To: design team
Subject: kick-off for a four-basket tablet disintegration tester

Pharmaceutical quality laboratories need a bench instrument that shows how long tablets and capsules take to fall apart in warm liquid, to USP 701 and Chinese Pharmacopoeia 0921. We will build 200 a year and sell them through laboratory dealers, who repair on site with ordinary hand tools.

What it must do:
- Dip four six-tube baskets, in two pairs that are started, timed and stopped separately. The stroke is 55 mm, 30 to 32 times a minute, with equal time up and down. Each basket carries up to 30 g of samples.
- Keep the mesh 25 to 27 mm above the beaker's floor at the lowest point, and at least 15 mm under the liquid at the highest.
- Take one-litre beakers 108 mm across, 145 mm high and 115 mm over the rim, and pharmacopoeia tubes 77.5 ±2.5 mm long.
- Hold 37 ±1 °C, and be ready within an hour from 20 °C.
- Let the operator watch every tablet during the test.
- Give up baskets and beakers by hand, without tools, wherever a power cut has stopped them.
- Let one person empty the bath to under half a litre without tipping it, and take it away for washing without tools.
- Survive being switched on empty. If the temperature control fails, the bath must stay below 65 °C.

Limits:
- 700 mm wide, 400 mm deep, 500 mm high; 35 kg dry.
- 220 V, 50 Hz, 600 W at most.
- Eight hours a day, five days a week, for five years, among splashes, vapour and dilute hydrochloric acid.

We are a small laboratory instrument maker with sheet-metal and machining shops. We can't carry moulds for runs of this size, and our edge-finishing drum takes only hand-sized pieces.

The designer's answer:

**Four beakers in a row**

The beakers set the plan. At a pitch of 140 mm their 115 mm rims stand 25 mm apart, and one row needs a bath of 616 × 168 mm. With a column behind it the instrument is 320 mm deep. Two rows of two would add another 140 mm and reach 460 mm, against a limit of 400.

The drive could sit above the beakers or behind them. A beaker stands with its rim at 201 mm and must rise 134 mm to leave the bath's deck, so its rim reaches 335 mm. An overhead guide 180 mm tall would start there and end at 515 mm, over the 500 mm limit, with its grease above the samples. I put the drive in a column behind the bath and reach through four slots with thin arms.

Two pairs with separate starts need two lifts. One lift can't do it, and four would double the motors for a freedom nobody asked for.

**Thirty-one strokes a minute**

Each lift carries two loaded baskets of about 0.46 kg and about 0.62 kg of carriage and arms: 1.54 kg, or 15 N. With 2 N of drag, the crank of 27.5 mm needs 17 × 0.0275 = 0.47 N m at most. A synchronous gear motor rated at 1.0 N m gives twice that. Its 48:1 gearbox turns 1500 / 48 = 31 rpm from 50 Hz mains, so the rate needs no control.

The crank's roller runs in a level slot on the carriage. A connecting rod in line with the guide would also give equal times, but at three crank radii it moves the motor 82 mm up or down, where the crank disc would hit a bar that holds the guide rods. The slot takes 48 mm of height. It is milled in acetal, which runs dry against the bearing's steel ring.

The baskets hang 107 mm in front of the guide rods, and the roller pushes 19 mm behind them. That is 9 × 107 + 17 × 19 = 1,290 N mm of tilt. Plain bushes 55 mm long at a friction of 0.2 would add 2 × 0.2 × 1290 / 55 = 9 N of drag. I use ball bushes on two hardened 10 mm rods. The rods stop in blind seats, so their length spaces the aluminium bars.

There is no brake. A flag enters an optical switch 42° before the top, 0.23 s ahead, and the controller times the stop from there. Near dead centre the weight has almost no lever on the motor.

**Getting the samples out**

Even at the top, the arm's underside is only 96 mm above the beaker's rim, so the arm has to come away. It slides into an acetal socket on the carriage's end, rests on a steel dowel and is held by a sprung ball. If the power fails at the bottom of the stroke, the operator unhooks the basket and stands it on the beaker's floor. The hanger's top is then over 7 mm below the arm, which pulls out forward above it.

The arm is 12 × 2.5 mm. Under 4.5 N at 99 mm from the dowel it sees 446 / 60 = 7 MPa, so weight is no issue. A side knock is. The basket meets the glass after 7.2 mm, which bends the arm to 3 × 193,000 × 7.2 × 1.25 / 102² = 500 MPa. Annealed stainless would stay bent, so the arm is hard-rolled 301, at least half hard, which yields at about 760 MPa.

The hanger screws into the basket's hub at 1.25 mm a turn, so each mesh is set on a gauge after assembly. It is drawn at 26 mm above the floor. The tubes are 80 mm, the longest allowed, which widens the range of fill. A 75 mm tube would have 5.5 mm of play and stand only 0.8 mm deep in the upper plate, so the box holds 24 clear acrylic rings each of 1, 2 and 3 mm, turned to the tubes' bore and outside. Up to 3 mm go under a shorter tube and the rest on top, to the last whole millimetre. With 3 + 2 mm, a 75 mm tube stands 6 − 3 = 3 mm deep in the lower plate and 3.8 mm in the upper. Tube and ring can each sit 0.25 mm off centre, which still leaves 21 mm for the 20.7 mm discs. Everything that dips is 316 stainless, glass or acrylic, for the acid, except the nylon rings in the lock nuts under the basket, which are to be tested in it.

**Warm water beside mains**

The bath is clear cast acrylic, 6 mm thick, routed and cemented. With 126 mm of water a wall standing on its floor joint sees 3.3 N mm per mm, or 0.5 MPa.

Eight litres in the bath and four beakers make 11 kg. At 500 W, 17 K takes 11 × 4186 × 17 / 500 = 1,570 s, or 26 minutes without losses. An immersed heater would put a live part in the vessel that people wash, and would leave the far end 600 mm away unstirred. A pump and a flow heater in the column do both jobs. The bath plugs onto three bushes with O-rings; the bushes float 1.5 mm all round in the wall to take up its tolerances. Drained, it pulls off forward by hand.

A flow switch in the heater relay's control lead keeps the heater off when the bath is empty. The pump would still run dry, so the controller reads the switch by that lead's 7 mA: across 47 ohms they give 0.33 V, and leave the relay 4.7 V where 3 will do. It calls for heat at every start of the pump, and 10 s of calling without that current stop the pump. With water in the bath, the circuit's 0.06 litres are there in 2 s. A separate hand-reset limiter of 55 ±3 °C sits on a brass block through which all the pumped water leaves the bath. It needs neither probe nor controller. A 90 °C thermostat and a 120 °C cut-out guard the heater itself.

The drive plate's lower edge runs back as a shelf, with the water circuit below and the electrics above. Pump, heater and flow switch unplug at sockets in the shelf. Mains and signal leads run in separate rows of saddles. Base, column, rear panel, supply, pump and heater each have their own earth lead to the plate, and no cable moves.

**Made without moulds**

At 200 a year the housing is laser-cut, bent steel: 1.5 mm for the column, 3 mm for base and drive plate. Slotted wall, sides and hood are welded and powder coated as one. Their blanks are too big for the drum, so their edges are brushed flat before bending. The drive plate's blank is too big as well, but its edges are still drawn unbrushed and must be brushed too. Carriages, yokes and sockets are milled, cranks and tie rods turned. Motors, pump, heater, bearings, glass and connectors are bought.

Most of the water circuit goes on the open base first, then the column drops over it. The display board goes in from the rear and the keypad film on from the front. Both lifts and the electrics are built on the drive plate, 556 mm wide, which enters between rear flanges 562 mm apart. A dealer pulls out the arms, then takes off the drain hose, the rear panel, the plugs, the earth leads and four screws to draw it out again.

**Against the brief**

- Stroke, rate and equal times: met, 55 mm at 31 a minute of 30 to 32, in a level slot.
- Separate pairs, 30 g a basket: met, a motor each, with 0.47 N m needed of 1.0.
- Mesh height: met at 26 mm once gauged; a new beaker whose floor differs by over 1 mm needs it gauged again. The 15 mm of cover holds only with enough liquid. I estimate 778 to 790 ml without discs, a narrow window that must be tested and written in the instructions. A millimetre of error in mesh height shifts it by about 9 ml, so the tolerances of gauge and beakers must be worked out with it.
- Specified beakers: met, 108 mm in 111 mm openings. Tubes: met at 80 mm; shorter ones, down to 75 mm, are held by the rings in the box, whose fit, and any seepage at the joint, are to be tested. Their mouths can end up to 1 mm low, which takes about 5 ml off the top of the range of fill. The model shows only the 80 mm tubes; the rings aren't in it yet.
- 37 ±1 °C in the beakers: to be tested, since the probe sits in the bath. Ready in an hour: 26 minutes calculated, to be tested.
- Tablets in view: bath, beakers, tubes and plates are clear, but some rear tubes are seen only through front ones; to be tested.
- Removal by hand after a power cut: met. Unhooking takes 7.1 mm forward; the basket has 7.2 mm in the beaker, which can itself move 1.5 mm. A beaker must be drawn about 1.5 mm forward to pass the header.
- Bath: taking it away is met, at about 3 kg drained; emptying is to be tested. The drain's mouth is 2 mm over the floor, which leaves 604 × 156 × 2 = 0.19 litres, and the rings under the beakers can hold 0.08 more. But the waterway crosses the wall 11 mm up, so the last litre leaves only while the hose, hung below the bench's top, siphons.
- Faults: the limiter opens by 58 °C, and on an empty start the flow switch keeps the heater off and the controller stops the pump after 10 s; both to be tested. Whether the pump stands running dry for that long has to be tested first.
- Size: met, 616 × 320 × 426 mm of 700 × 400 × 500. Mass: estimated at under 35 kg dry, to be weighed.
- Power: met on rated values, 500 + 28 + 10 + 15 = 553 W of 600; the heater's order must still hold it to 9% over its rating.
- Site repair with hand tools: met by changing whole units; a worn ball plunger is changed with its socket.
- Five years is about 19 million strokes. The gearbox's own bushes carry the overhung crank, so this is to be tested.

Three more weak spots remain. The slots have no seals, only a splash shield behind them, so vapour reaches the guides. Chromed rods and plain bearing steel would rust there, so rods, ball bushes, their circlips and the cranks' rollers with their clips are stainless, which costs more. Hardened stainless steel can still pit in acid, and the five-year test must run them in warm acid vapour, with the zinc-plated cranks and anodised carriages. Vapour can also rise to the display board and pass over the drive plate to the power board; both need a protective coating that the model lacks. Nothing holds the beakers down: a filled one floats at a bath level near 165 mm, and the upper mark is at 162. Empty ones float even at the lower mark, and one lifts more than the loose deck weighs, so the deck has to gain a hold-down for them and latches to the bath, all freed by hand, before release. The only switch that cuts everything is at the rear; one within the operator's reach must be added at the front.

design.py (build123d, millimetres) builds the pieces and their assembly, and ends with product, the parts list, where each made piece names the folder of its shop programs. Its other words: bodies: what moves as one, the first standing still; joins: how the copies of a body hold; joints: a tree, each at 0 in the pose drawn; loops: pins that close a linkage; cables: drawn only; order: each copy with the way it comes from, and how far; show: about six seconds of the product at work; along: threaded on before the wire is fixed; yearly: how many are made in a year; spec: the ratings, loads, sizes and flows of such a product; drives: what moves each axis; tools: tool points with their payload. Part 1 of 3:

FILE: design.py
"""Four-basket tablet disintegration tester: two crank-and-yoke lifts, each dipping two baskets in a heated bath."""

import math

from build123d import *


UP, DOWN, FRONT, BACK, LEFT, RIGHT = (0, 0, 1), (0, 0, -1), (0, -1, 0), (0, 1, 0), (-1, 0, 0), (1, 0, 0)
LOW = (Align.CENTER, Align.CENTER, Align.MIN)
HIGH = (Align.CENTER, Align.CENTER, Align.MAX)
SIDES = (-1, 1)
PITCH = {3: 0.5, 4: 0.7, 5: 0.8, 6: 1, 8: 1.25}  # coarse threads
CLEAR = {3: 3.4, 4: 4.5, 5: 5.5}  # clearance holes
WIDE_CLEAR = {3: 4, 4: 5}  # for screws that go into a weldment
THREAD_DEPTH = {3: 8, 4: 12, 5: 12}  # blind, in aluminium
CLINCH_HOLE, BIG_CLINCH_HOLE, STANDOFF_HOLE, STUD_HOLE = 5.4, 6.4, 4.2, 4
LEAD_IN = 0.5
THIN, THICK = 1.5, 3  # steel sheet, bent to an inside radius of one thickness
EDGE_BREAK = 0.3  # the housing's blanks are deburred with a brush on both faces before they are bent and coated
RELIEF_EDGE = 10  # the sides' edges up to this length, at their reliefs, are brushed too but drawn square

# Stations; y = 0 is the slotted wall
STATION_PITCH = 140
STATIONS = [k * STATION_PITCH for k in (-1.5, -0.5, 0.5, 1.5)]
LIFTS = [-STATION_PITCH, STATION_PITCH]
REACH = 86
STROKE = 55
CRANK_R = STROKE / 2
CRANK_ANGLE = 42  # before top dead centre, where the flag enters its switch
CRANK_Z = 260
CARRIAGE_Z = CRANK_Z + CRANK_R * math.cos(math.radians(CRANK_ANGLE))
ROLLER_X = CRANK_R * math.sin(math.radians(CRANK_ANGLE))

# Base and column
WIDTH = 610
FOOT_H, FOOT_SEAT, BOSS_D, BOSS_T = 20, 4.2, 40, 5
FEET = [(s * 265, y) for s in SIDES for y in (-135, 100)]
BASE_H = 16
UNDERSIDE = FOOT_H + BOSS_T
BASE_TOP = UNDERSIDE + THICK
SKIRT_Z = BASE_TOP - BASE_H
BASE_FRONT = -170
COLUMN_D = 128.5
INNER_W = WIDTH - 2 * THIN
FLANGE, NUT_IN, CORNER_GAP = 24, 15, 0.4
SLOT_W, SLOT_L, SLOT_Z = 10, 72, 276
HEADER_Z, OVERHANG, HEADER_H, HEADER_LEAN, TOP_FALL = 329, 29, 97.5, 5, 2
PEAK_Y = -OVERHANG + HEADER_H * math.sin(math.radians(HEADER_LEAN))
PEAK_Z = HEADER_Z + HEADER_H * math.cos(math.radians(HEADER_LEAN))
LIP_Z, LEDGE, TUCK, TUCK_PLAY = 404, 22, 8, 1.3  # the rear panel tucks up under the hood's lip, which sheds spills; 1 of play is left once coated
EAVES_Y = COLUMN_D + 2 * THIN + TUCK_PLAY
EAVES_Z = PEAK_Z - (EAVES_Y - PEAK_Y) * math.tan(math.radians(TOP_FALL))
NUT_X = WIDTH / 2 - NUT_IN
WALL_NUTS = [(x, NUT_IN) for x in (-180, 0, 180)]
SIDE_NUT_Y, SIDE_NUT_Z = (45, 100), (60, 215, 375)
FLOOR_NUTS = WALL_NUTS + [(s * NUT_X, y) for s in SIDES for y in SIDE_NUT_Y]
REAR_NUTS = [(s * NUT_X, z) for s in SIDES for z in SIDE_NUT_Z]
SKIRT_HOLES = [(s * 100, SKIRT_Z + 5.5) for s in SIDES]
REAR_W, REAR_Z0, REAR_Z1 = 606, 12.5, LIP_Z + TUCK
VENT_W, VENT_L, VENT_PITCH, VENTS, VENT_Z = 3, 36, 12, 25, (85, 360)
INLET_X, INLET_Z, INLET_CUT, INLET_EARS = -232, 215, (27.5, 47.5), 20  # IEC 60320 C14 inlet with switch and fuse
# Earth studs, x and z, each for one lead: the drive plate is the star point, and the incoming earth has the first stud to itself
PLATE_STUDS = {"inlet": (-250, 222), "supply": (-247, 252), "column": (-222, 188), "rear": (-218, 236), "pump": (-60, 188), "heater": (75, 188), "base": (222, 188)}
COLUMN_STUD, REAR_STUD, BASE_STUD = (-NUT_X, 260), (-200, 290), (200, 62)

# Control panel: x, and the distance up the header's face
HEADER = Plane(origin=(0, -OVERHANG, HEADER_Z), x_dir=RIGHT, z_dir=(0, -math.cos(math.radians(HEADER_LEAN)), math.sin(math.radians(HEADER_LEAN))))
OVERLAY_W, OVERLAY_H, OVERLAY_T, OVERLAY_R = 602, 88, 0.254, 4  # the film is polycarbonate of 0.010 inch
DISPLAY_X, DISPLAY_V = (59, 147.5, 242), 58.5
DISPLAYS = [(x, DISPLAY_V) for x in DISPLAY_X]
VIEW, PANE = (40, 19), (44, 23)
KEY_D, KEY_PITCH, KEY_V, EMBOSS, EMBOSS_SLOPE = 12, 21, 27, 0.5, 1.5  # the keys are embossed in the closed film
# The film is free of adhesive over each key's opening, and adds 3.7 N to the switch's 1.3 (5.2 at most). The gap over the cap takes up the heights of switch, standoff, cap and emboss
KEY_OPENING, KEY_GAP, KEY_CAP_D, KEY_SOCKET = 18, 0.5, 10, 3.74
KEYS = [(x + k * KEY_PITCH, KEY_V) for x in DISPLAY_X for k in (-1, 0, 1)]
LAMP_D, LAMPS = 3, [(103, 67), (283, 67)]
LAMP_PANE, PANE_PLAY = 8, 0.4  # the panes are bonded behind the film's openings and seal them
PCB_T, PCB_HOLE = 1.6, 3.2
DISPLAY_BOARD, DISPLAY_DEPTH = (26, 8, 290, 82), 10
DISPLAY_POSTS = [(x, v) for x in DISPLAY_X for v in (12, 76)]
LINK_AT = (103, 48)  # socket of the cable to the power board
LCD_W, LCD_H, LCD_T, LCD_LEDGE, LCD_PINS, LCD_PITCH, LCD_LEG, LCD_BACK = 45, 24, 2.8, 2.5, 12, 2.54, 7, 5
LCD_V = DISPLAY_V - LCD_LEDGE / 2
LCD_ROW = -LCD_H / 2 - LCD_PITCH / 2
TACT_W, TACT_RIM, TACT_H, TACT_HEAD, TACT_LEGS, TACT_TRAVEL = 12, 4.3, 7.3, 3.8, (12.5, 5), 0.3
LAMP_PITCH, LAMP_LIFT = 2.54, 2.5

# Bath
PAD_T = 2
BATH_W, BATH_D, BATH_H, BATH_T = 616, 168, 160, 6
BATH_Z = BASE_TOP + PAD_T
BATH_TOP = BATH_Z + BATH_H
BATH_BACK = -REACH + BATH_D / 2
REBATE, DECK_PLAY = 3, 0.3  # the deck lifts off for cleaning, and a rebate centres it in the walls
WALL_H = BATH_H - 2 * BATH_T + REBATE
WALL_Z = BATH_Z + BATH_T + WALL_H / 2
# With the beakers in, the bath is filled to between its marks; a filled beaker without its basket stays down up to a level of 165
LEVELS, MARK_L, MARK_W, MARK_DEPTH = (154, 162), 40, 1, 0.3
DECK_HOLE, DECK_HOLE_X, DECK_HOLE_Y = 8, (-283, -140, 0, 140, 283), 63
DECK_HOLES = [(x, s * DECK_HOLE_Y) for x in DECK_HOLE_X for s in SIDES]
RING_D, RING_WALL, RING_H = 42, 3, 20
BEAKER_D, BEAKER_H, BEAKER_WALL, BEAKER_RIM, SPOUT = 108, 145, 1.8, 115, 77  # 1 litre, low form, to USP 701: bore 97 to 115, 138 to 160 high
BEAKER_Z = BATH_Z + BATH_T + RING_H
OPENING, SPOUT_NOTCH = BEAKER_D + 3, 20
PROBE_X, PROBE_Y, PROBE_LEAD_Z = DECK_HOLE_X[-1], -REACH + DECK_HOLE_Y, BATH_TOP + 3.5
PROBE_L = 120  # its tip is under water for as long as the pump can draw
PROBE_TURN, PROBE_SOCKET_X = 35, 262  # its lead runs round the column's right side to a socket in the rear panel
# Sealed, keyed panel sockets: thread in the panel, its pitch, flange, nose before the flange, nut across flats, nut's height
SIGNAL_SOCKET, MAINS_SOCKET = (10, 0.75, 13, 8, 12, 2.5), (17, 1, 24, 14, 21, 4)  # M8 to IEC 61076-2-104, and SP17
SOCKET_TAIL, PANEL_PLAY, M8_TURN, M8_ARM, SP17_RING, SP17_END = 7, 0.2, 16.5, 22, 8, 56

# Water circuit
PORT_X, DRAIN_X, SUCTION_Z, RETURN_Z, DRAIN_Z = 245, 230, 72, 148, 50
PORTS = [(-PORT_X, SUCTION_Z), (PORT_X, RETURN_Z), (DRAIN_X, DRAIN_Z)]
DRIP_D, DRIPS = 6, [(s * PORT_X, 34) for s in SIDES]
# The bath stands free. Its three cemented fittings plug onto bushes in the slotted wall, and once drained it pulls off forward by hand.
# Filled, it weighs 15 kg and takes over 100 N to shift on its pad; the pump pushes it with 3 N, and the seals stay shut for the first 13 mm
FITTING_D, FITTING_L, FITTING_PILOT, PORT_HOLE = 24, 31, 20, 20.1
PORT_BORE, PORT_DEPTH, PORT_FUNNEL, MOUTH_D, MOUTH_AT = 13, 28, 17, 6, 24.5  # the drain's mouth draws from 2 over the floor
# Each bush floats by 1.5 all round between its flange and an E-clip, which takes up the bath's tolerances and its growth; the flanges are the bath's stop
STEM_D, STEM_L, STEM_NOSE, STEM_LAND = PORT_BORE - 0.2, 22, 2.4, 1
SEAL_BORE, SEAL_CORD, SEAL_GROOVE = 10, 2, 2.8  # O-ring 10 x 2, squeezed by 25%
SEAL_Y = BATH_BACK - STEM_L + STEM_NOSE + STEM_LAND + SEAL_GROOVE / 2
KEEPER_D, KEEPER_L, KEEPER_FLANGE, KEEPER_PLAY, PORT_WINDOW = 15, 8, 24, 0.4, 18
KEEPER_ROOT, KEEPER_GROOVE, KEEPER_CLIP_T = 12, 1.4, 1.3  # DIN 6799
HOSE_BORE, HOSE_D, HOSE_BEND, BARB_D, BARB_STEP, WATERWAY, TAIL_L = 8, 12, 28, 8.8, 5, 5.5, 19
HOSE_Y = KEEPER_L + 1
COCK_D, COCK_PITCH, COCK_HOLE, COCK_FLATS = 16, 1.5, 16.3, 24  # M16 x 1.5 for an ISO 4035 nut
COCK_SHANK, COCK_SEAT, COCK_PLUG, COCK_SPOUT_AT, COCK_SPOUT, COCK_L = 13, 4, 11, 9, 25, 15
COCK_BRACKET_X, COCK_BRACKET_H, COCK_BRACKET_FOOT, COCK_NOTCH = (188, 264), 50, 26, (214, 259, 74)
# The cock's spout points to the right. Its hose, 850 long, reaches round the column and over the bench's edge, and is stowed on the rear panel with its end over the water
OUTLET_Y, OUTLET_TURN_X = COLUMN_D + COCK_SPOUT_AT, DRAIN_X + COCK_SPOUT + HOSE_BEND
STOW_X, STOW_Z = (-100, 150), (150, 214, 285)
# All the water that the pump draws passes through a brass block, which carries the bath's hand-reset limiter; a pen resets it through the rear panel
BLOCK_X, BLOCK_Y, BLOCK_H, BLOCK_WALL, BLOCK_BORE, BLOCK_THREAD = (-10, 15), (-13, 17), 32, 3, 8.8, 8
BLOCK_SCREWS, RESET_HOLE = [(-2, s * 10) for s in SIDES], 8
PIPE_D, PIPE_PITCH, PIPE_L, BARB_HEX, BARB_HEX_H, BARB_L, BARB_SEAL = 9.728, 0.907, 7, 14, 5, 22, 1  # G1/8
LIMITER_STAND_W, LIMITER_FOOT, LIMITER_STAND_HOLES = 68, 31, [(23, s * 26) for s in SIDES]
PUMP_X, PUMP_Y, PUMP_OUTLET, PUMP_FOOT = -158, 80, (12, -19), 2
BUFFER_H = 10
PUMP_FEET = [(x, s * 35) for x in (38, 84) for s in SIDES]
BUFFERS = [(PUMP_X + x, PUMP_Y + y) for x, y in PUMP_FEET]
HEATER_Y = PUMP_Y + PUMP_OUTLET[1]
HEATER_L, HEATER_W, HEATER_TUBE, HEATER_END_X, HEATER_EARTH_X = 156, 22, 206, 62, 46
HEATER_HOLES = [(s * 35, -7) for s in SIDES]
STAND_W, STAND_FOOT = 100, 24
STAND_Y = HEATER_Y - HEATER_W / 2
STAND_HOLES = [(x, STAND_Y + NUT_IN) for x, _ in HEATER_HOLES]
THERMOSTAT_X, CUTOUT_X, CUTOUT_EARS, CUTOUT_LEADS = -22, 16, 12, (5.5, 18)
FLOW_SWITCH_X, FLOW_SWITCH_L = 148, 40
LIMITER_STAND_X = BLOCK_X[0] - PORT_X
STAND_STUDS = STAND_HOLES + [(LIMITER_STAND_X + x, PUMP_Y + y) for x, y in LIMITER_STAND_HOLES]

# Drive plate and what it carries
PLATE_W, PLATE_H, PLATE_Y, PLATE_Z, PLATE_FLANGE = 556, 204, 61, 270, 20
PLATE_BACK = PLATE_Y + THICK
SHELF_Y, SHELF_Z = 126, PLATE_Z - PLATE_H / 2  # the lower flange runs on to the rear panel, and parts the water circuit below from the electrics above
SHELF_MAINS, SHELF_SIGNAL = (110, 108), (200, 110)  # sockets, at which the water circuit unplugs from the plate
PLATE_SCREW_X, PLATE_SCREW_Z = 267, 70
PLATE_SCREWS = [(s * PLATE_SCREW_X, PLATE_Z + t * PLATE_SCREW_Z) for s in SIDES for t in SIDES]
BRACKET_H, BRACKET_FACE, BRACKET_LEG = 170, 48, 30
DOWEL_L, BIG_DOWEL, SMALL_DOWEL, DOWEL_PLAY, DOWEL_GRIP = 12, 5, 4, 0.1, 0.02
MOTOR_D, MOTOR_L, MOTOR_FLANGE, MOTOR_PILOT, MOTOR_HOLES, MOTOR_LEAD = 60, 60, 3, 16, 50, 40
SHAFT_D, SHAFT_L, SHAFT_FLAT = 7, 16, 2.5
MOTOR_STUDS = [(x + s * MOTOR_HOLES / 2, CRANK_Z + t * MOTOR_HOLES / 2) for x in LIFTS for s in SIDES for t in SIDES]
CAPACITOR_Z, CAPACITOR_EAR, CAPACITOR_LEADS = 330, 24.5, 9
PSU_X, PSU_Z, PSU_HOLES, PSU_L, PSU_W = -232, 320, 19.5, 62.5, 51
PSU_EARS, PSU_EAR_W, PSU_HEAD_HOLE = 33, 16, 7  # the supply is screwed to a plate of its own, which comes off two studs from the rear
PSU_STUDS = [(PSU_X + s * PSU_EARS, PSU_Z) for s in SIDES]
SSR_X, SSR_Z, SSR_HOLES, SSR_TERMINALS = 232, 235, 23.8, (24.3, 12.7)
PLUG_HOLE = (7, 12)
SADDLE_X, MAINS_ROW, SIGNAL_ROW, SADDLE_W, LANE_PITCH = (92, 186), 207, 356, 14, 6
POWER_W, POWER_H, POWER_Z, POWER_DEPTH = 130, 110, 265, 12
POWER_POSTS = [(s * 59, t * 49) for s in SIDES for t in SIDES]
MAINS_V, MAINS_PITCH, MAINS_PLUG_H = -30, 7.92, 22
MAINS_U = {"mains": 50, "supply": 30, "motor A": 10, "pump": -10, "heater": -30, "motor B": -50}
SIGNAL_V, SIGNAL_PLUG_H = 46, 7
SIGNAL_U = {"5 V": 48, "switch A": 35, "link": 9, "probe": -17, "switch B": -32, "relay": -46}

# Lift
ROD_D, ROD_L, ROD_X, ROD_Y = 10, 175, 42, 21.5
ROD_SEAT, VENT_D = 12.5, 5  # the rods stop on the floors of their seats, which spaces the bars
BAR_L, BAR_H, BAR_FRONT, BAR_R, BAR_SCREW_X, BAR_WINDOW = 110, 15, 7, 3, 30, (40, 20)
BAR_SPAN = ROD_L - 2 * ROD_SEAT + BAR_H
BAR_Z = [PLATE_Z + s * BAR_SPAN / 2 for s in SIDES]
BAR_WINDOW_Y, BAR_WINDOW_R = 13, 6
SHIELD_W, SHIELD_SLIT, SHIELD_SCREW_X = 176, (9, 80), 20
BUSH_D, BUSH_L, BUSH_SPAN, BUSH_GROOVE, BUSH_ROOT, CIRCLIP_T = 19, 55, 44, 1.3, 18, 1.2  # LM10LUU
BUSH_GRIP = BUSH_SPAN - 2 * BUSH_GROOVE
ARM_T = 2.5
CARRIAGE_L, CARRIAGE_T, CARRIAGE_H, CARRIAGE_R = STATION_PITCH - ARM_T, 25, BUSH_GRIP - 0.1, 1
CARRIAGE_FRONT, CARRIAGE_BACK = [ROD_Y + s * CARRIAGE_T / 2 for s in SIDES]
YOKE_L, YOKE_H, YOKE_T, YOKE_R, YOKE_SLOT, YOKE_SINK = 104, 48, 10, 4, (80, 19.1), (8, 4.5)
YOKE_ROW = 16
YOKE_SCREWS = [(s * 22, t * YOKE_ROW) for s in SIDES for t in SIDES]
YOKE_DOWELS = [(0, t * YOKE_ROW) for t in SIDES]
ROLLER_BORE, ROLLER_D, ROLLER_W = 6, 19, 6  # bearing 626
DISC_D, DISC_T, HUB_D, HUB_L = 70, 6, 22, 8
HUB_Y = PLATE_Y - 1.5
DISC_Y = HUB_Y - HUB_L - DISC_T
SHAFT_SEAT = SHAFT_L - (PLATE_BACK - HUB_Y)  # pushed home on the shaft's end, the crank is 1.5 clear of plate, yoke and carriage
COLLAR_D, COLLAR_T, PIN_SHANK, PIN_TAIL, PIN_NOSE = 9, 2, 5, 14, 1.2
PIN_SHANK_D, PIN_SEAT_D = ROLLER_BORE + 0.02, ROLLER_BORE + 0.006  # tight in the disc while its nut is drawn up; k5 under the bearing
CLIP_ROOT, CLIP_GROOVE = 5, 0.8  # DIN 6799
ROLLER_Y = DISC_Y - COLLAR_T
FLAG_X, FLAG_FOOT, FLAG_L, FLAG_H, FLAG_SCREW_X, FLAG_SCREW_Z, FLAG_SLOT = 68, 15, 22.5, 22, 57.5, 5, 5.5
SENSOR_X, SENSOR_Z, SENSOR_EARS = FLAG_X - THIN / 2, round(CARRIAGE_Z + FLAG_H / 2), 9.5

# Arm: with the lift at any height it pulls straight out, with about 11 N, which frees the beaker. Pushed back through its slot, it is led by a funnel and its own
# pointed nose into a socket, until a sprung ball clicks into it and presses it on the carriage. It rests on the upper dowel, and its tail bears up against the channel's roof
ARM_H, ARM_RISE = 12, 22
NOSE_Y, NOSE_L, NOSE_H, NOSE_T, NOSE_BEVEL, DETENT_D = 44, 8, 5, 1, 20, 3
SOCKET_BACK, SOCKET_Z, SOCKET_T, SOCKET_R = 47, (-19, 27), 15, 2
CHANNEL_DEPTH, CHANNEL_FLOOR, CHANNEL_END, CHANNEL_R = ARM_T + 0.2, ARM_RISE - ARM_H - 0.5, NOSE_Y + 0.3, 3
ROOF_Y, ROOF_FLARE, FUNNEL_L, FUNNEL_ANGLE = 32, 5, 7, 30
FUNNEL_W = FUNNEL_L * math.tan(math.radians(FUNNEL_ANGLE))
SOCKET_DOWELS = [(13, ARM_RISE - ARM_H - SMALL_DOWEL / 2 - drop) for drop in (0, 13)]  # they cross the funnel, and show through the slot
SOCKET_DOWEL_L, SOCKET_DOWEL_IN, SOCKET_PILOT, SOCKET_SCREWS = 24, 14, SMALL_DOWEL + 0.05, [(25, 0), (25, -14)]
SPOT_D, SPOT_DEPTH = 5, 3.5  # spot faces in the carriage's funnels, on which drill, reamer and dowel start square
PLUNGER_AT, PLUNGER_SUNK = (25, ARM_RISE - ARM_H / 2), 0.25
# The plunger is pressed in from the channel, and its own spring holds its collar on the seat: there is nothing to set and nothing to come loose
PLUNGER_D, PLUNGER_L, PLUNGER_COLLAR, COLLAR_H, BALL_D = 6, 7, 6.5, 1, 5
PLUNGER_HOLE, PLUNGER_RECESS, PLUNGER_SEAT = PLUNGER_D - 0.05, 7, CHANNEL_DEPTH + PLUNGER_SUNK + COLLAR_H
# The hanger's pin passes over a low lip, stops at the notch's tall rear wall and drops; the fork's floor keeps it from rising over that wall
NOTCH_W, NOTCH_DEPTH, LIP_W, LIP_DROP, LIP_CREST = 2.3, 9, 1.4, 5, 0.4
ARM_Z = CARRIAGE_Z + ARM_RISE

# Basket, to the Chinese pharmacopoeia 0921 and USP 701
# The beaker takes 785 ml (17 less with discs). From 778 the mesh stays 15 under at the top of the stroke; at the bottom the tubes' mouths stay dry up to 790, and the cap's top up to 799
BASKET_D, BASKET_PLATE_T, CAP_T, MESH_T = 90, 6, 1, 1.2  # the plates are faced to +-0.05
TUBES, TUBE_CIRCLE, TUBE_D, TUBE_BORE, TUBE_L, TUBE_PLAY = 6, 58, 25.5, 21.5, 80, 0.5  # the longest that the standard allows, ground to -0.2
PLATE_HOLE, CAP_HOLE = 26, 22
MESH_OPENING, MESH_WIRE = 2, 0.6
CAP_Z = MESH_T + TUBE_L + TUBE_PLAY
# The tie rods' spigots pass through the acrylic and bear on cap and clamp, so that the nuts draw up steel on steel
TIES, TIE_CIRCLE, TIE_START, TIE_D, TIE_CHAMFER = 3, 76, 90, 6, 0.4
SPIGOT_D, SPIGOT_HOLE, PLATE_PLAY, TIE_STUDS = 4.5, 4.7, 0.3, (5.8, 4)
SPIGOTS = (MESH_T + BASKET_PLATE_T + PLATE_PLAY, BASKET_PLATE_T + PLATE_PLAY)
HANGER_D, HANGER_L, FORK_W, FORK_L = 9, 88.5, 3, 20
# The hanger screws into a hub under the cap: a turn of the basket moves the mesh by 1.25, up to 3 either way. It is set on a gauge at the bottom of the stroke,
# and locked by a set screw that a 4 mm key reaches from below, through the middle of the mesh
HANGER_M, HANGER_IN, HANGER_NECK, HANGER_THREAD, LOCK_L = 8, 10, 5, 13, 6
BASKET_HUB_D, BASKET_HUB_L, BASKET_HUB_PILOT, BASKET_HUB_MOUTH, KEY_HOLE = 14, 20, 11, 8.6, 5.5
CROSS_PIN, CROSS_PIN_L, CROSS_PIN_DOWN = 2, 8, 8.5
CROSS_PIN_Z = ARM_Z - NOTCH_DEPTH + CROSS_PIN / 2
MESH_Z = CROSS_PIN_Z + CROSS_PIN_DOWN - HANGER_L - CAP_T - CAP_Z  # 26 over the beaker's floor at the bottom of the stroke: within 25 +-2, and not under 25
BASKET_TURN = (0, 0, 0, -40)
TEST_DISC_D, TEST_DISC_H = 20.7, 9.5


def on(x, y, z, axis=UP, across=None):
    """A place with its z along axis and its x along across."""
    return Plane(origin=(x, y, z), z_dir=axis, x_dir=across or (BACK if axis[0] else RIGHT)).location


def strip(points, t):
    """Section of bent sheet: the points run along one face, with the metal on their left."""
    face = [Vector(*p) for p in points]
    normals = [(b - a).normalized().rotate(Axis.Z, 90) for a, b in zip(face, face[1:])]
    corners = list(zip([normals[0], *normals], [*normals, normals[-1]]))
    other = [p + (m + n) * (t / (1 + m.dot(n))) for p, (m, n) in zip(face, corners)]
    with BuildSketch() as section:
        Polygon(*face, *other[::-1], align=None)
        for p, q, (m, n) in list(zip(face, other, corners))[1:-1]:
            outer, inner = (p, q) if m.cross(n).Z > 0 else (q, p)
            fillet(section.vertices().sort_by_distance(outer)[0], 2 * t)
            fillet(section.vertices().sort_by_distance(inner)[0], t)
    return section.sketch


def cut_edges(sheet, longer_than):
    """The square edges that the laser leaves on both faces of a sheet, without those of its round holes."""
    normals = {}
    for face in sheet.faces():
        for edge in face.edges():
            if round(edge.length, 2) > longer_than and not edge.is_closed:
                normals.setdefault(edge, []).append(face.normal_at(edge @ 0.5))
    return [edge for edge, sides in normals.items() if sides[0].get_angle(sides[-1]) > 45]


def half_section(points):
    """Outline (radius, z) for a revolve about z."""
    with BuildSketch(Plane.XZ) as outline:
        Polygon(*points, align=None)
    return outline.sketch


def blind_thread(d):
    """Tapped hole with its tap drill three pitches deeper."""
    Hole(d / 2, THREAD_DEPTH[d])
    Hole((d - PITCH[d]) / 2, THREAD_DEPTH[d] + 3 * PITCH[d])


def barbs(tip, count=3):
    """Outline of a hose tail, from its root to its tip."""
    steps = [tip - BARB_STEP * k for k in range(count, 0, -1)]
    return [p for z in steps for p in ((HOSE_BORE / 2, z), (BARB_D / 2, z + 1))] + [(HOSE_BORE / 2 - 0.3, tip)]


# ---------------------------------------------------------------- Housing


def make_base(brushed=True):
    half, bend = WIDTH / 2, 2 * THICK
    middle, flat = (COLUMN_D + BASE_FRONT) / 2, COLUMN_D - BASE_FRONT - 2 * bend
    with BuildPart() as base:
        long_section = strip([(COLUMN_D, SKIRT_Z), (COLUMN_D, BASE_TOP), (BASE_FRONT, BASE_TOP), (BASE_FRONT, SKIRT_Z)], THICK)
        extrude(Plane.YZ * long_section, amount=half, both=True)
        with Locations(*[(s * half, middle, BASE_TOP) for s in SIDES]):
            Box(2 * bend + THICK, flat, THICK, align=HIGH, mode=Mode.SUBTRACT)  # bend reliefs
        cross_section = strip([(half, SKIRT_Z), (half, BASE_TOP), (-half, BASE_TOP), (-half, SKIRT_Z)], THICK)
        extrude(Plane.XZ.offset(-middle) * cross_section, amount=flat / 2 - THICK, both=True)
        with Locations((0, 0, BASE_TOP)):
            for places, d in ((FEET, 6), (BUFFERS, CLEAR[4]), (FLOOR_NUTS, WIDE_CLEAR[4]), (STAND_STUDS, STUD_HOLE), (DRIPS, DRIP_D)):
                with Locations(*places):
                    Hole(d / 2, THICK)
        with Locations(*[on(x, COLUMN_D, z, BACK) for x, z in SKIRT_HOLES]):
            Hole(3 / 2, THICK)
        if brushed:
            chamfer(cut_edges(base, THICK), EDGE_BREAK)
    return base.part


def make_foot_boss():
    with BuildPart() as boss:
        Cylinder(BOSS_D / 2, BOSS_T, align=LOW)
        Hole(6 / 2)
    return boss.part


def make_cock_bracket():
    left, right = COCK_BRACKET_X
    with BuildPart() as bracket:
        extrude(Plane.YZ.offset(left - DRAIN_X) * strip([(-COCK_BRACKET_FOOT, 0), (0, 0), (0, COCK_BRACKET_H)], THICK), amount=right - left, dir=RIGHT)
        for (x, z), d in (((DRAIN_X, DRAIN_Z), COCK_HOLE), (BASE_STUD, STUD_HOLE)):
            with Locations(on(x - DRAIN_X, 0, z - BASE_TOP, BACK)):
                Hole(d / 2, THICK)
    return bracket.part


def make_slotted_wall(brushed=True):
    bend = 2 * THIN
    end = WIDTH / 2 - bend
    with BuildPart() as wall:
        extrude(Plane.YZ * strip([(-LEDGE, HEADER_Z - THIN), (0, HEADER_Z - THIN), (0, BASE_TOP), (FLANGE, BASE_TOP)], THIN), amount=end, both=True)
        with Locations((0, THIN / 2, BASE_TOP + bend)):
            Box(INNER_W, THIN, HEADER_Z - BASE_TOP - 2 * bend, align=LOW)
        with BuildSketch(Plane.XY.offset(BASE_TOP)):  # mitres against the sides' flanges
            Polygon((end, bend), (end, FLANGE), (WIDTH / 2 - FLANGE, FLANGE), align=None)
            mirror(about=Plane.YZ)
            with Locations(*WALL_NUTS):
                Circle(CLINCH_HOLE / 2)
        extrude(amount=THIN, mode=Mode.SUBTRACT)
        with BuildSketch(Plane.XZ):
            with Locations(*[(x, SLOT_Z) for x in STATIONS]):
                SlotOverall(SLOT_L, SLOT_W, rotation=90)
            with Locations(*PORTS):
                Circle(PORT_WINDOW / 2)
        extrude(amount=-THIN, mode=Mode.SUBTRACT)
        if brushed:
            chamfer(cut_edges(wall, THIN), EDGE_BREAK)
    return wall.part


def make_hood(brushed=True):
    section = strip([(EAVES_Y, LIP_Z), (EAVES_Y, EAVES_Z), (PEAK_Y, PEAK_Z), (-OVERHANG, HEADER_Z), (THIN, HEADER_Z)], THIN)
    with BuildPart() as hood:
        extrude(Plane.YZ * section, amount=INNER_W / 2, both=True)
        with BuildSketch(HEADER):
            with Locations(*DISPLAYS):
                RectangleRounded(PANE[0] + PANE_PLAY, PANE[1] + PANE_PLAY, 1)
            for places, d in ((KEYS, KEY_OPENING), (LAMPS, LAMP_PANE + PANE_PLAY), (DISPLAY_POSTS, STANDOFF_HOLE)):
                with Locations(*places):
                    Circle(d / 2)
        extrude(amount=-THIN, mode=Mode.SUBTRACT)
        if brushed:
            chamfer(cut_edges(hood, THIN), EDGE_BREAK)
    return hood.part


def make_right_side(brushed=True):
    half, bend = WIDTH / 2, 2 * THIN
    low, rear, relief = BASE_TOP + bend, COLUMN_D - bend, LIP_Z - THIN
    with BuildPart() as side:
        with BuildSketch(Plane.YZ.offset(half)) as outline:
            Polygon((0, low), (rear, low), (rear, relief), (rear - THIN, relief), (rear - THIN, LIP_Z), (EAVES_Y, LIP_Z),
                    (EAVES_Y, EAVES_Z), (PEAK_Y, PEAK_Z), (-OVERHANG, HEADER_Z), (0, HEADER_Z), align=None)
            fillet([outline.vertices().sort_by_distance((y, z, 0))[0] for y, z in ((EAVES_Y, EAVES_Z), (PEAK_Y, PEAK_Z), (-OVERHANG, HEADER_Z))], bend)
        extrude(amount=-THIN)
        foot = strip([(half - FLANGE, BASE_TOP), (half, BASE_TOP), (half, low + 1)], THIN)
        extrude(Plane.XZ.offset(-bend - CORNER_GAP) * foot, amount=rear - bend - 2 * CORNER_GAP, dir=BACK)
        back = strip([(half, rear - 1), (half, COLUMN_D), (half - FLANGE, COLUMN_D)], THIN)
        extrude(Plane.XY.offset(low + CORNER_GAP) * back, amount=relief - low - CORNER_GAP, dir=UP)
        with BuildSketch(Plane.XY.offset(BASE_TOP)):
            Polygon((half - bend, bend + CORNER_GAP), (half - FLANGE, FLANGE + CORNER_GAP), (half - FLANGE, bend + CORNER_GAP), align=None)
            with Locations(*[(NUT_X, y) for y in SIDE_NUT_Y]):
                Circle(CLINCH_HOLE / 2)
        extrude(amount=THIN, mode=Mode.SUBTRACT)
        with Locations(*[on(NUT_X, COLUMN_D, z, BACK) for z in SIDE_NUT_Z]):
            Hole(CLINCH_HOLE / 2, THIN)
        if brushed:
            chamfer(cut_edges(side, RELIEF_EDGE), EDGE_BREAK)
    return side.part


def make_left_side(brushed=True):
    with BuildPart() as side:
        add(make_right_side(brushed))
        mirror(about=Plane.YZ, mode=Mode.REPLACE)
        with Locations(on(COLUMN_STUD[0], COLUMN_D, COLUMN_STUD[1], BACK)):
            Hole(STUD_HOLE / 2, THIN)
    return side.part


def make_plate_bracket():
    with BuildPart() as bracket:
        extrude(strip([(0, -BRACKET_LEG), (0, 0), (-BRACKET_FACE, 0)], THICK), amount=BRACKET_H / 2, both=True)
        with Locations(on(PLATE_SCREW_X - INNER_W / 2, 0, 0, BACK)):
            Hole((BIG_DOWEL - DOWEL_GRIP) / 2, THICK)
            with Locations(*[(0, s * PLATE_SCREW_Z) for s in SIDES]):
                Hole(BIG_CLINCH_HOLE / 2, THICK)
    return bracket.part


def make_rear_panel(brushed=True):
    left, right, top = COCK_NOTCH
    with BuildPart() as panel:
        with BuildSketch():
            with Locations((0, (REAR_Z0 + REAR_Z1) / 2)):
                RectangleRounded(REAR_W, REAR_Z1 - REAR_Z0, 3)
            with Locations(*[(0, z) for z in VENT_Z]):
                with GridLocations(VENT_PITCH, 0, VENTS, 1):
                    SlotOverall(VENT_L, VENT_W, rotation=90, mode=Mode.SUBTRACT)
            with Locations(((left + right) / 2, 0)):
                RectangleRounded(right - left, 2 * top, 8, mode=Mode.SUBTRACT)
            with Locations((INLET_X, INLET_Z)):
                RectangleRounded(*INLET_CUT, 1, mode=Mode.SUBTRACT)
                with GridLocations(2 * INLET_EARS, 0, 2, 1):
                    Circle(CLEAR[3] / 2, mode=Mode.SUBTRACT)
            for places, d in ((REAR_NUTS, WIDE_CLEAR[4]), (SKIRT_HOLES, WIDE_CLEAR[3]), ([REAR_STUD], STUD_HOLE), (PORTS[:1], RESET_HOLE),
                              ([(PROBE_SOCKET_X, PROBE_LEAD_Z)], SIGNAL_SOCKET[0] + PANEL_PLAY)):
                with Locations(*places):
                    Circle(d / 2, mode=Mode.SUBTRACT)
        extrude(amount=THIN)
        if brushed:
            chamfer(cut_edges(panel, THIN), EDGE_BREAK)
    return panel.part


def overlay_outline():
    with BuildSketch() as outline:
        with Locations((0, HEADER_H / 2)):
            RectangleRounded(OVERLAY_W, OVERLAY_H, OVERLAY_R)
        with Locations(*DISPLAYS):
            RectangleRounded(*VIEW, 1.2, mode=Mode.SUBTRACT)
        with Locations(*LAMPS):
            Circle(LAMP_D / 2, mode=Mode.SUBTRACT)
    return outline.sketch


def key_domes():
    with BuildPart() as domes:
        with Locations(*KEYS):
            Cone(KEY_D / 2, KEY_D / 2 - EMBOSS_SLOPE, EMBOSS, align=LOW)
    return domes.part


def make_overlay():
    with BuildPart() as overlay:
        extrude(overlay_outline(), amount=OVERLAY_T)
        with Locations((0, 0, OVERLAY_T)):
            add(key_domes())
        add(key_domes(), mode=Mode.SUBTRACT)
    return overlay.part


def make_display_window():
    with BuildPart() as window:
        with BuildSketch():
            RectangleRounded(*PANE, 1)
        extrude(amount=THIN)
    return window.part


def make_lamp_window():
    with BuildPart() as window:
        Cylinder(LAMP_PANE / 2, THIN, align=LOW)
    return window.part


def make_heater_stand():
    top = RETURN_Z - BASE_TOP + 5
    with BuildPart() as stand:
        extrude(Plane.YZ * strip([(-THICK, top), (-THICK, 0), (STAND_FOOT, 0)], THICK), amount=STAND_W / 2, both=True)
        with Locations(*[(x, y - STAND_Y, THICK) for x, y in STAND_HOLES], *[on(x, 0, RETURN_Z - BASE_TOP + z, BACK) for x, z in HEATER_HOLES]):
            Hole(CLEAR[4] / 2, THICK)
    return stand.part


def make_limiter_stand():
    axis = SUCTION_Z - BASE_TOP
    with BuildPart() as stand:
        extrude(Plane.XZ * strip([(-THICK, axis + BLOCK_H / 2 + 2), (-THICK, 0), (LIMITER_FOOT, 0)], THICK), amount=LIMITER_STAND_W / 2, both=True)
        with Locations(*[(x, y, THICK) for x, y in LIMITER_STAND_HOLES], *[on(0, y, axis + z, RIGHT) for y, z in BLOCK_SCREWS]):
            Hole(CLEAR[4] / 2, THICK)
    return stand.part


BLOCK_PORTS = [on(0, BLOCK_Y[0], 0, FRONT), on(BLOCK_X[1], 0, 0, RIGHT)]
BLOCK_DRILLED = (BLOCK_Y[1] - BLOCK_Y[0] - BLOCK_WALL, BLOCK_X[1])  # to the drill's point: the inlet's ends just under the limiter
BLOCK_SEAT = on(0, BLOCK_Y[1], 0, BACK, UP)


def make_limiter_block():
    (left, right), (front, back), bore = BLOCK_X, BLOCK_Y, BLOCK_BORE / 2
    with BuildPart() as block:
        with Locations(((left + right) / 2, (front + back) / 2)):
            Box(right - left, back - front, BLOCK_H)
        for port, depth in zip(BLOCK_PORTS, BLOCK_DRILLED):
            revolve(port * half_section([(0, 0), (0, -depth), (bore, 0.3 * BLOCK_BORE - depth), (bore, -BLOCK_THREAD), (PIPE_D / 2, -BLOCK_THREAD), (PIPE_D / 2, 0)]),
                    Axis(port), mode=Mode.SUBTRACT)
        with Locations(*[BLOCK_SEAT * Pos(s * CUTOUT_EARS, 0) for s in SIDES]):
            blind_thread(3)
        with Locations(*[on(left, y, z, LEFT) for y, z in BLOCK_SCREWS]):
            blind_thread(4)
    return block.part


# ---------------------------------------------------------------- Bath


def make_pad():
    with BuildPart() as pad:
        with BuildSketch():
            RectangleRounded(WIDTH - 4, BATH_D - 4, 2)
        extrude(amount=PAD_T)
    return pad.part


def make_bath_floor():
    with BuildPart() as floor:
        Box(BATH_W, BATH_D, BATH_T, align=LOW)
    return floor.part


def make_bath_front():
    with BuildPart() as wall:
        Box(BATH_W, WALL_H, BATH_T, align=LOW)
    return wall.part


def make_bath_back():
    with BuildPart() as wall:
        Box(BATH_W, WALL_H, BATH_T, align=LOW)
        with Locations(*[(x, z - WALL_Z, BATH_T) for x, z in PORTS]):
            Hole(PORT_HOLE / 2)
    return wall.part


def make_bath_end():
    with BuildPart() as wall:
        Box(BATH_D - 2 * BATH_T, WALL_H, BATH_T, align=LOW)
        with BuildSketch(Plane.XY.offset(BATH_T)):
            with Locations(*[(0, z - WALL_Z) for z in LEVELS]):
                SlotCenterToCenter(MARK_L, MARK_W)
        extrude(amount=-MARK_DEPTH, mode=Mode.SUBTRACT)
    return wall.part


def deck_opening():
    with BuildSketch() as opening:
        Circle(OPENING / 2)
        with Locations((0, -OPENING / 2)):
            Circle(SPOUT_NOTCH / 2)
    return opening.sketch


def deck_register():
    with BuildSketch() as register:
        RectangleRounded(BATH_W - 2 * (BATH_T + DECK_PLAY), BATH_D - 2 * (BATH_T + DECK_PLAY), 3)
    return register.sketch


def make_bath_deck():
    with BuildPart() as deck:
        with BuildSketch(Plane.XY.offset(REBATE)):
            Rectangle(BATH_W, BATH_D)
        extrude(amount=BATH_T - REBATE)
        extrude(deck_register(), amount=REBATE)
        with BuildSketch():
            with Locations(*[(x, 0) for x in STATIONS]):
                add(deck_opening())
            with Locations(*DECK_HOLES):
                Circle(DECK_HOLE / 2)
        extrude(amount=BATH_T, mode=Mode.SUBTRACT)
    return deck.part


def make_beaker_ring():
    with BuildPart() as ring:
        with BuildSketch():
            Circle(RING_D / 2)
            Circle(RING_D / 2 - RING_WALL, mode=Mode.SUBTRACT)
        extrude(amount=RING_H)
    return ring.part


def make_bath_fitting():
    with BuildPart() as fitting:
        Cylinder(FITTING_PILOT / 2, BATH_T, align=LOW)
        with Locations((0, 0, BATH_T)):
            Cylinder(FITTING_D / 2, FITTING_L - BATH_T, align=LOW)
        with Locations(on(0, 0, 0, DOWN)):
            CounterSinkHole(PORT_BORE / 2, PORT_FUNNEL / 2, PORT_DEPTH, 60)
        with Locations(on(FITTING_D / 2, 0, MOUTH_AT, RIGHT)):
            Hole(MOUTH_D / 2, FITTING_D / 2)
    return fitting.part


def make_port_bush():
    bore, stem, neck, nose = WATERWAY / 2, STEM_D / 2, KEEPER_D / 2, BATH_BACK - STEM_L
    tail = [(r, KEEPER_L + z) for r, z in [(HOSE_BORE / 2, 0), *barbs(TAIL_L), (bore, TAIL_L)]]
    with BuildPart() as bush:
        revolve(half_section([(bore, nose), (SEAL_BORE / 2, nose), (stem, nose + STEM_NOSE), (stem, BATH_BACK), (KEEPER_FLANGE / 2, BATH_BACK), (KEEPER_FLANGE / 2, 0),
                              (neck, 0), (neck, KEEPER_L - LEAD_IN), (neck - LEAD_IN, KEEPER_L), *tail]), Axis.Z)
        for root, start, width in ((SEAL_BORE, SEAL_Y - SEAL_GROOVE / 2, SEAL_GROOVE), (KEEPER_ROOT, THIN + KEEPER_PLAY, KEEPER_GROOVE)):
            revolve(half_section([(root / 2, start), (neck, start), (neck, start + width), (root / 2, start + width)]), Axis.Z, mode=Mode.SUBTRACT)
    return bush.part


# ---------------------------------------------------------------- Lifts

SENSOR_SCREWS = [(x + SENSOR_X + s * SENSOR_EARS, SENSOR_Z) for x in LIFTS for s in SIDES]
EAR_NUTS = [(x + CAPACITOR_EAR, CAPACITOR_Z) for x in LIFTS] + [(SSR_X, SSR_Z + s * SSR_HOLES) for s in SIDES]
PLATE_PILOTS = [(x, BAR_Z[0]) for x in LIFTS] + [(-PLATE_SCREW_X, PLATE_Z)]
BAR_SCREWS = [(x + s * BAR_SCREW_X, z) for x in LIFTS for z in BAR_Z for s in SIDES]
LOWER_BAR_SCREWS, UPPER_BAR_SCREWS = [[place for place in BAR_SCREWS if place[1] == z] for z in BAR_Z]


def make_drive_plate():
    high = PLATE_Z + PLATE_H / 2
    holes = [(SENSOR_SCREWS, 3), (EAR_NUTS, CLINCH_HOLE), (PLATE_PILOTS, BIG_DOWEL + DOWEL_PLAY), (PLATE_SCREWS[:2] + LOWER_BAR_SCREWS, CLEAR[5]),
             ([(x, CRANK_Z) for x in LIFTS], MOTOR_PILOT + 0.3), ([(PSU_X, PSU_Z + s * PSU_HOLES) for s in SIDES], PSU_HEAD_HOLE),
             ([(u, POWER_Z + v) for u, v in POWER_POSTS], STANDOFF_HOLE), ([*PLATE_STUDS.values(), *PSU_STUDS, *MOTOR_STUDS], STUD_HOLE)]
    with BuildPart() as plate:
        extrude(Plane.YZ * strip([(PLATE_Y + PLATE_FLANGE, high), (PLATE_Y, high), (PLATE_Y, SHELF_Z), (SHELF_Y, SHELF_Z)], THICK), amount=PLATE_W / 2, both=True)
        for (x, y), socket in ((SHELF_MAINS, MAINS_SOCKET), (SHELF_SIGNAL, SIGNAL_SOCKET)):
            with Locations((x, y, SHELF_Z + THICK)):
                Hole((socket[0] + PANEL_PLAY) / 2, THICK)
        with BuildSketch(Plane.XZ.offset(-PLATE_BACK)):
            for places, d in holes:
                with Locations(*places):
                    Circle(d / 2)
            with Locations((PLATE_SCREW_X, PLATE_Z), *PLATE_SCREWS[2:]):
                SlotOverall(8, CLEAR[5])  # the right-hand dowel and screws take up the column's width
            for places, d in ((UPPER_BAR_SCREWS, CLEAR[5]), ([(x, BAR_Z[1]) for x in LIFTS], BIG_DOWEL + 2 * DOWEL_PLAY)):
                with Locations(*places):
                    SlotCenterToCenter(1.5, d, rotation=90)  # those of the upper bars take up the rods' length
            with Locations(*[(x + SENSOR_X, SENSOR_Z) for x in LIFTS]):
                RectangleRounded(*PLUG_HOLE, 1)
        extrude(amount=THICK, mode=Mode.SUBTRACT)
    return plate.part


def make_supply_plate():
    with BuildPart() as plate:
        with BuildSketch():
            RectangleRounded(PSU_L, PSU_W, 3)
            SlotCenterToCenter(2 * PSU_EARS, PSU_EAR_W, rotation=90)
            with GridLocations(2 * PSU_HOLES, 0, 2, 1):
                Circle(CLEAR[3] / 2, mode=Mode.SUBTRACT)
            with GridLocations(0, 2 * PSU_EARS, 1, 2):
                Circle(CLEAR[4] / 2, mode=Mode.SUBTRACT)
        extrude(amount=THICK)
    return plate.part


def make_rod_bar():
    front, back = BAR_FRONT - ROD_Y, PLATE_Y - ROD_Y
    with BuildPart() as bar:
        with BuildSketch():
            with Locations((0, (front + back) / 2)):
                RectangleRounded(BAR_L, back - front, BAR_R)
            with Locations((0, BAR_WINDOW_Y)):
                RectangleRounded(*BAR_WINDOW, BAR_WINDOW_R, mode=Mode.SUBTRACT)
        extrude(amount=BAR_H / 2, both=True)
        with Locations(*[(s * ROD_X, 0, BAR_H / 2) for s in SIDES]):
            CounterSinkHole(ROD_D / 2, ROD_D / 2 + LEAD_IN, ROD_SEAT, 90)
            Hole(VENT_D / 2)
        with Locations(*[on(s * BAR_SCREW_X, back, 0, BACK) for s in SIDES]):
            blind_thread(5)
        with Locations(on(0, back, 0, BACK)):
            Hole((BIG_DOWEL - DOWEL_GRIP) / 2, DOWEL_L - THICK + 1)
        with Locations(*[on(s * SHIELD_SCREW_X, front, 0, FRONT) for s in SIDES]):
            blind_thread(3)
        with Locations(*[on(s * ROD_X, front, 0, FRONT) for s in SIDES]):
            Hole(4 / 2, -front - 2)
    return bar.part

def make_carriage():
    back = CARRIAGE_T / 2
    with BuildPart() as carriage:
        Box(CARRIAGE_L, CARRIAGE_T, CARRIAGE_H)
        fillet(carriage.edges().filter_by(Axis.Y), CARRIAGE_R)
        with Locations(*[(s * ROD_X, 0, CARRIAGE_H / 2) for s in SIDES]):
            CounterSinkHole(BUSH_D / 2, BUSH_D / 2 + LEAD_IN, counter_sink_angle=90)  # H7 for the ball bushes
        with Locations(*[on(x, back, z, BACK) for x, z in YOKE_SCREWS]):
            blind_thread(4)
        with Locations(*[on(x, back, z, BACK) for x, z in YOKE_DOWELS]):
            Hole((SMALL_DOWEL - DOWEL_GRIP) / 2, DOWEL_L / 2 + 1)
        with Locations(*[on(FLAG_SCREW_X, back, s * FLAG_SCREW_Z, BACK) for s in SIDES]):
            blind_thread(3)
        with Locations(*[on(s * CARRIAGE_L / 2, y - ROD_Y, z, (s, 0, 0)) for s in SIDES for y, z in SOCKET_SCREWS]):
            blind_thread(4)
        with Locations(*[on(s * CARRIAGE_L / 2, y - ROD_Y, z, (s, 0, 0)) for s in SIDES for y, z in SOCKET_DOWELS]):
            CounterBoreHole((SMALL_DOWEL - DOWEL_GRIP) / 2, SPOT_D / 2, SPOT_DEPTH, SOCKET_DOWEL_IN + 1)
        with BuildSketch():  # the inner half of each arm's funnel
            Polygon((CARRIAGE_L / 2 - FUNNEL_W, -back), (CARRIAGE_L / 2, -back), (CARRIAGE_L / 2, FUNNEL_L - back), align=None)
            mirror(about=Plane.YZ)
        extrude(amount=CARRIAGE_H, both=True, mode=Mode.SUBTRACT)
    return carriage.part


def make_yoke():
    with BuildPart() as yoke:
        with BuildSketch():
            RectangleRounded(YOKE_L, YOKE_H, YOKE_R)
            SlotOverall(*YOKE_SLOT, mode=Mode.SUBTRACT)
        extrude(amount=YOKE_T)
        with Locations(*[(x, y, YOKE_T) for x, y in YOKE_SCREWS]):
            CounterBoreHole(CLEAR[4] / 2, YOKE_SINK[0] / 2, YOKE_SINK[1])
        with Locations(*[(x, y, YOKE_T) for x, y in YOKE_DOWELS]):
            Hole((SMALL_DOWEL + DOWEL_PLAY) / 2)
    return yoke.part


def make_crank_disc():
    top, bore, hub, rim = HUB_L + DISC_T, SHAFT_D / 2, HUB_D / 2, DISC_D / 2
    with BuildPart() as disc:
        revolve(half_section([(bore + LEAD_IN, 0), (hub - LEAD_IN, 0), (hub, LEAD_IN), (hub, HUB_L), (rim - LEAD_IN, HUB_L), (rim, HUB_L + LEAD_IN),
                              (rim, top - LEAD_IN), (rim - LEAD_IN, top), (VENT_D / 2, top), (VENT_D / 2, SHAFT_SEAT), (bore, SHAFT_SEAT), (bore, LEAD_IN)]), Axis.Z)
        with Locations((CRANK_R, 0, top)):
            CounterSinkHole(ROLLER_BORE / 2, ROLLER_BORE / 2 + LEAD_IN, counter_sink_angle=90)
        with Locations(on(-hub, 0, HUB_L / 2, LEFT)):
            Hole(4 / 2, hub - 1)
    return disc.part


def make_crank_pin():
    shank, seat = PIN_SHANK_D / 2, PIN_SEAT_D / 2
    groove = COLLAR_T + ROLLER_W
    nose = groove + CLIP_GROOVE + PIN_NOSE
    with BuildPart() as pin:
        revolve(half_section([(0, -PIN_TAIL), (2, -PIN_TAIL), (2.5, LEAD_IN - PIN_TAIL), (2.5, -PIN_SHANK), (shank, LEAD_IN - PIN_SHANK), (shank, 0),
                              (COLLAR_D / 2, 0), (COLLAR_D / 2, COLLAR_T), (seat, COLLAR_T), (seat, groove), (CLIP_ROOT / 2, groove), (CLIP_ROOT / 2, groove + CLIP_GROOVE),
                              (seat, groove + CLIP_GROOVE), (seat, nose - 0.3), (seat - 0.3, nose), (0, nose)]), Axis.Z)
    return pin.part


def make_flag():
    with BuildPart() as flag:
        extrude(strip([(-FLAG_FOOT, 0), (0, 0), (0, FLAG_L)], THIN), amount=FLAG_H / 2, both=True)
        with BuildSketch(Plane.XZ):
            with Locations(*[(FLAG_SCREW_X - FLAG_X, s * FLAG_SCREW_Z) for s in SIDES]):
                SlotOverall(FLAG_SLOT, CLEAR[3], rotation=90)
        extrude(amount=-THIN, mode=Mode.SUBTRACT)
    return flag.part


def make_splash_shield():
    with BuildPart() as shield:
        with BuildSketch():
            RectangleRounded(SHIELD_W, BAR_SPAN + BAR_H, 4)
            with Locations(*[(s * STATION_PITCH / 2, SLOT_Z - PLATE_Z) for s in SIDES]):
                SlotOverall(SHIELD_SLIT[1], SHIELD_SLIT[0], rotation=90, mode=Mode.SUBTRACT)
            with GridLocations(2 * SHIELD_SCREW_X, BAR_SPAN, 2, 2):
                Circle(CLEAR[3] / 2, mode=Mode.SUBTRACT)
        extrude(amount=THIN)
    return shield.part


def channel_outline():
    """The arm's way in its socket: y, and the height over the carriage's middle."""
    mouth = ARM_RISE + (ROOF_Y - CARRIAGE_FRONT) * math.tan(math.radians(ROOF_FLARE))
    with BuildSketch() as outline:
        Polygon((CARRIAGE_FRONT, CHANNEL_FLOOR), (CHANNEL_END, CHANNEL_FLOOR), (CHANNEL_END, ARM_RISE), (ROOF_Y, ARM_RISE), (CARRIAGE_FRONT, mouth), align=None)
        fillet(outline.vertices().group_by(Axis.X)[-1], CHANNEL_R)
    return outline.sketch


def make_right_socket():
    low, high = SOCKET_Z
    mouth = CHANNEL_DEPTH + FUNNEL_W
    with BuildPart() as socket:
        with BuildSketch(Plane.YZ):
            with Locations(((CARRIAGE_FRONT + SOCKET_BACK) / 2, (low + high) / 2)):
                RectangleRounded(SOCKET_BACK - CARRIAGE_FRONT, high - low, SOCKET_R)
        extrude(amount=SOCKET_T)
        extrude(Plane.YZ * channel_outline(), amount=CHANNEL_DEPTH, dir=RIGHT, mode=Mode.SUBTRACT)
        with BuildSketch():  # the outer half of the funnel
            Polygon((0, CARRIAGE_FRONT), (mouth, CARRIAGE_FRONT), (0, CARRIAGE_FRONT + mouth * FUNNEL_L / FUNNEL_W), align=None)
        extrude(amount=high - low, both=True, mode=Mode.SUBTRACT)
        for places, d in ((SOCKET_DOWELS, SOCKET_PILOT), (SOCKET_SCREWS, CLEAR[4])):
            with Locations(*[on(SOCKET_T, y, z, RIGHT) for y, z in places]):
                Hole(d / 2)
        with Locations(on(0, *PLUNGER_AT, LEFT)):
            CounterBoreHole(PLUNGER_HOLE / 2, PLUNGER_RECESS / 2, PLUNGER_SEAT)
    return socket.part


def make_left_socket():
    with BuildPart() as socket:
        add(make_right_socket())
        mirror(about=Plane.YZ, mode=Mode.REPLACE)
    return socket.part


DETENT_AT = (PLUNGER_AT[0], PLUNGER_AT[1] - ARM_RISE)


def arm_outline():
    front, rear, seat = -REACH - NOTCH_W / 2, -REACH + NOTCH_W / 2, NOTCH_W / 2 - NOTCH_DEPTH
    tip, taper = front - LIP_W, (ARM_H - NOSE_H) / 2
    with BuildSketch() as outline:
        Polygon((tip, -ARM_H), (NOSE_Y - NOSE_L, -ARM_H), (NOSE_Y, taper - ARM_H), (NOSE_Y, -taper), (NOSE_Y - NOSE_L, 0), (rear, 0), (rear, seat), (front, seat),
                (tip + LIP_CREST, -LIP_DROP), (tip, -LIP_DROP), align=None)
        fillet(outline.vertices().sort_by_distance((tip, -ARM_H, 0))[0], 2)
        with Locations((-REACH, seat)):
            Circle(NOTCH_W / 2, mode=Mode.SUBTRACT)
        with Locations(DETENT_AT):
            Circle(DETENT_D / 2, mode=Mode.SUBTRACT)
    return outline.sketch


def make_lift_arm():
    ground = (ARM_T - NOSE_T) / 2
    with BuildPart() as arm:
        extrude(arm_outline(), amount=ARM_T)
        with BuildSketch(Plane.XZ):  # both faces of the nose are bevelled, to ride under the ball
            for face, inward in ((0, 1), (ARM_T, -1)):
                Polygon(*[(NOSE_Y - ground / math.tan(math.radians(NOSE_BEVEL)), face), (NOSE_Y, face), (NOSE_Y, face + inward * ground)][::inward], align=None)
        extrude(amount=ARM_H, both=True, mode=Mode.SUBTRACT)
    return arm.part


# ---------------------------------------------------------------- Baskets


def basket_outline(centre_hole, tie_hole, tube_hole):
    with BuildSketch() as outline:
        Circle(BASKET_D / 2)
        Circle(centre_hole / 2, mode=Mode.SUBTRACT)
        with PolarLocations(TIE_CIRCLE / 2, TIES, TIE_START):
            Circle(tie_hole / 2, mode=Mode.SUBTRACT)
        if tube_hole:
            with PolarLocations(TUBE_CIRCLE / 2, TUBES):
                Circle(tube_hole / 2, mode=Mode.SUBTRACT)
    return outline.sketch


def make_basket_plate():
    with BuildPart() as plate:
        extrude(basket_outline(BASKET_HUB_D + 0.5, SPIGOT_HOLE, PLATE_HOLE), amount=BASKET_PLATE_T)
    return plate.part


def make_basket_cap():
    with BuildPart() as cap:
        extrude(basket_outline(BASKET_HUB_PILOT + 0.2, CLEAR[3], CAP_HOLE), amount=CAP_T)
    return cap.part


def make_mesh_clamp():
    with BuildPart() as clamp:
        extrude(basket_outline(KEY_HOLE, CLEAR[3], CAP_HOLE), amount=CAP_T)
    return clamp.part


def make_basket_hub():
    with BuildPart() as hub:
        Cylinder(BASKET_HUB_PILOT / 2, CAP_T, align=HIGH)
        with Locations((0, 0, -CAP_T)):
            Cylinder(BASKET_HUB_D / 2, BASKET_HUB_L - CAP_T, align=HIGH)
        CounterSinkHole(HANGER_M / 2, BASKET_HUB_MOUTH / 2, counter_sink_angle=90)
    return hub.part


def tie_end(spigot, stud):
    """Outline of a tie rod's end: radius, and the distance out from the shoulder that bears on the steel disc."""
    return [(TIE_D / 2, -spigot), (SPIGOT_D / 2, -spigot), (SPIGOT_D / 2, 0), (3 / 2, 0), (3 / 2, stud - TIE_CHAMFER), (3 / 2 - TIE_CHAMFER, stud), (0, stud)]


def make_tie_rod():
    lower, upper = [[(r, s * (CAP_Z / 2 + out)) for r, out in tie_end(spigot, stud)] for s, spigot, stud in zip(SIDES, SPIGOTS, TIE_STUDS)]
    with BuildPart() as rod:
        revolve(half_section(lower[::-1] + upper), Axis.Z)
    return rod.part


def make_hanger_rod():
    r, stud = HANGER_D / 2, HANGER_M / 2
    with BuildPart() as rod:
        revolve(half_section([(0, -HANGER_IN), (stud - 1, -HANGER_IN), (stud, 1 - HANGER_IN), (stud, HANGER_NECK), (r, HANGER_NECK), (r, HANGER_L - LEAD_IN),
                              (r - LEAD_IN, HANGER_L), (0, HANGER_L)]), Axis.Z)
        with Locations((0, 0, HANGER_L)):
            Box(FORK_W, 2 * HANGER_D, FORK_L, align=HIGH, mode=Mode.SUBTRACT)
        with Locations(on(r, 0, HANGER_L - CROSS_PIN_DOWN, RIGHT)):
            Hole(CROSS_PIN / 2)
    return rod.part


# ---------------------------------------------------------------- Boards


def make_display_board():
    x0, v0, x1, v1 = DISPLAY_BOARD
    with BuildPart() as board:
        with BuildSketch():
            with Locations(((x0 + x1) / 2, (v0 + v1) / 2)):
                Rectangle(x1 - x0, v1 - v0)
            with Locations(*DISPLAY_POSTS):
                Circle(PCB_HOLE / 2, mode=Mode.SUBTRACT)
            with Locations(*[(x, LCD_V + LCD_ROW) for x in DISPLAY_X]):
                with GridLocations(LCD_PITCH, 0, LCD_PINS, 1):
                    Circle(1 / 2, mode=Mode.SUBTRACT)
            with Locations(*KEYS):
                with GridLocations(*TACT_LEGS, 2, 2):
                    Circle(1.3 / 2, mode=Mode.SUBTRACT)
            with Locations(*LAMPS):
                with GridLocations(LAMP_PITCH, 0, 2, 1):
                    Circle(0.9 / 2, mode=Mode.SUBTRACT)
        extrude(amount=PCB_T)
    return board.part


def make_power_board():
    with BuildPart() as board:
        with BuildSketch():
            Rectangle(POWER_W, POWER_H)
            with Locations(*POWER_POSTS):
                Circle(PCB_HOLE / 2, mode=Mode.SUBTRACT)
        extrude(amount=PCB_T)
    return board.part
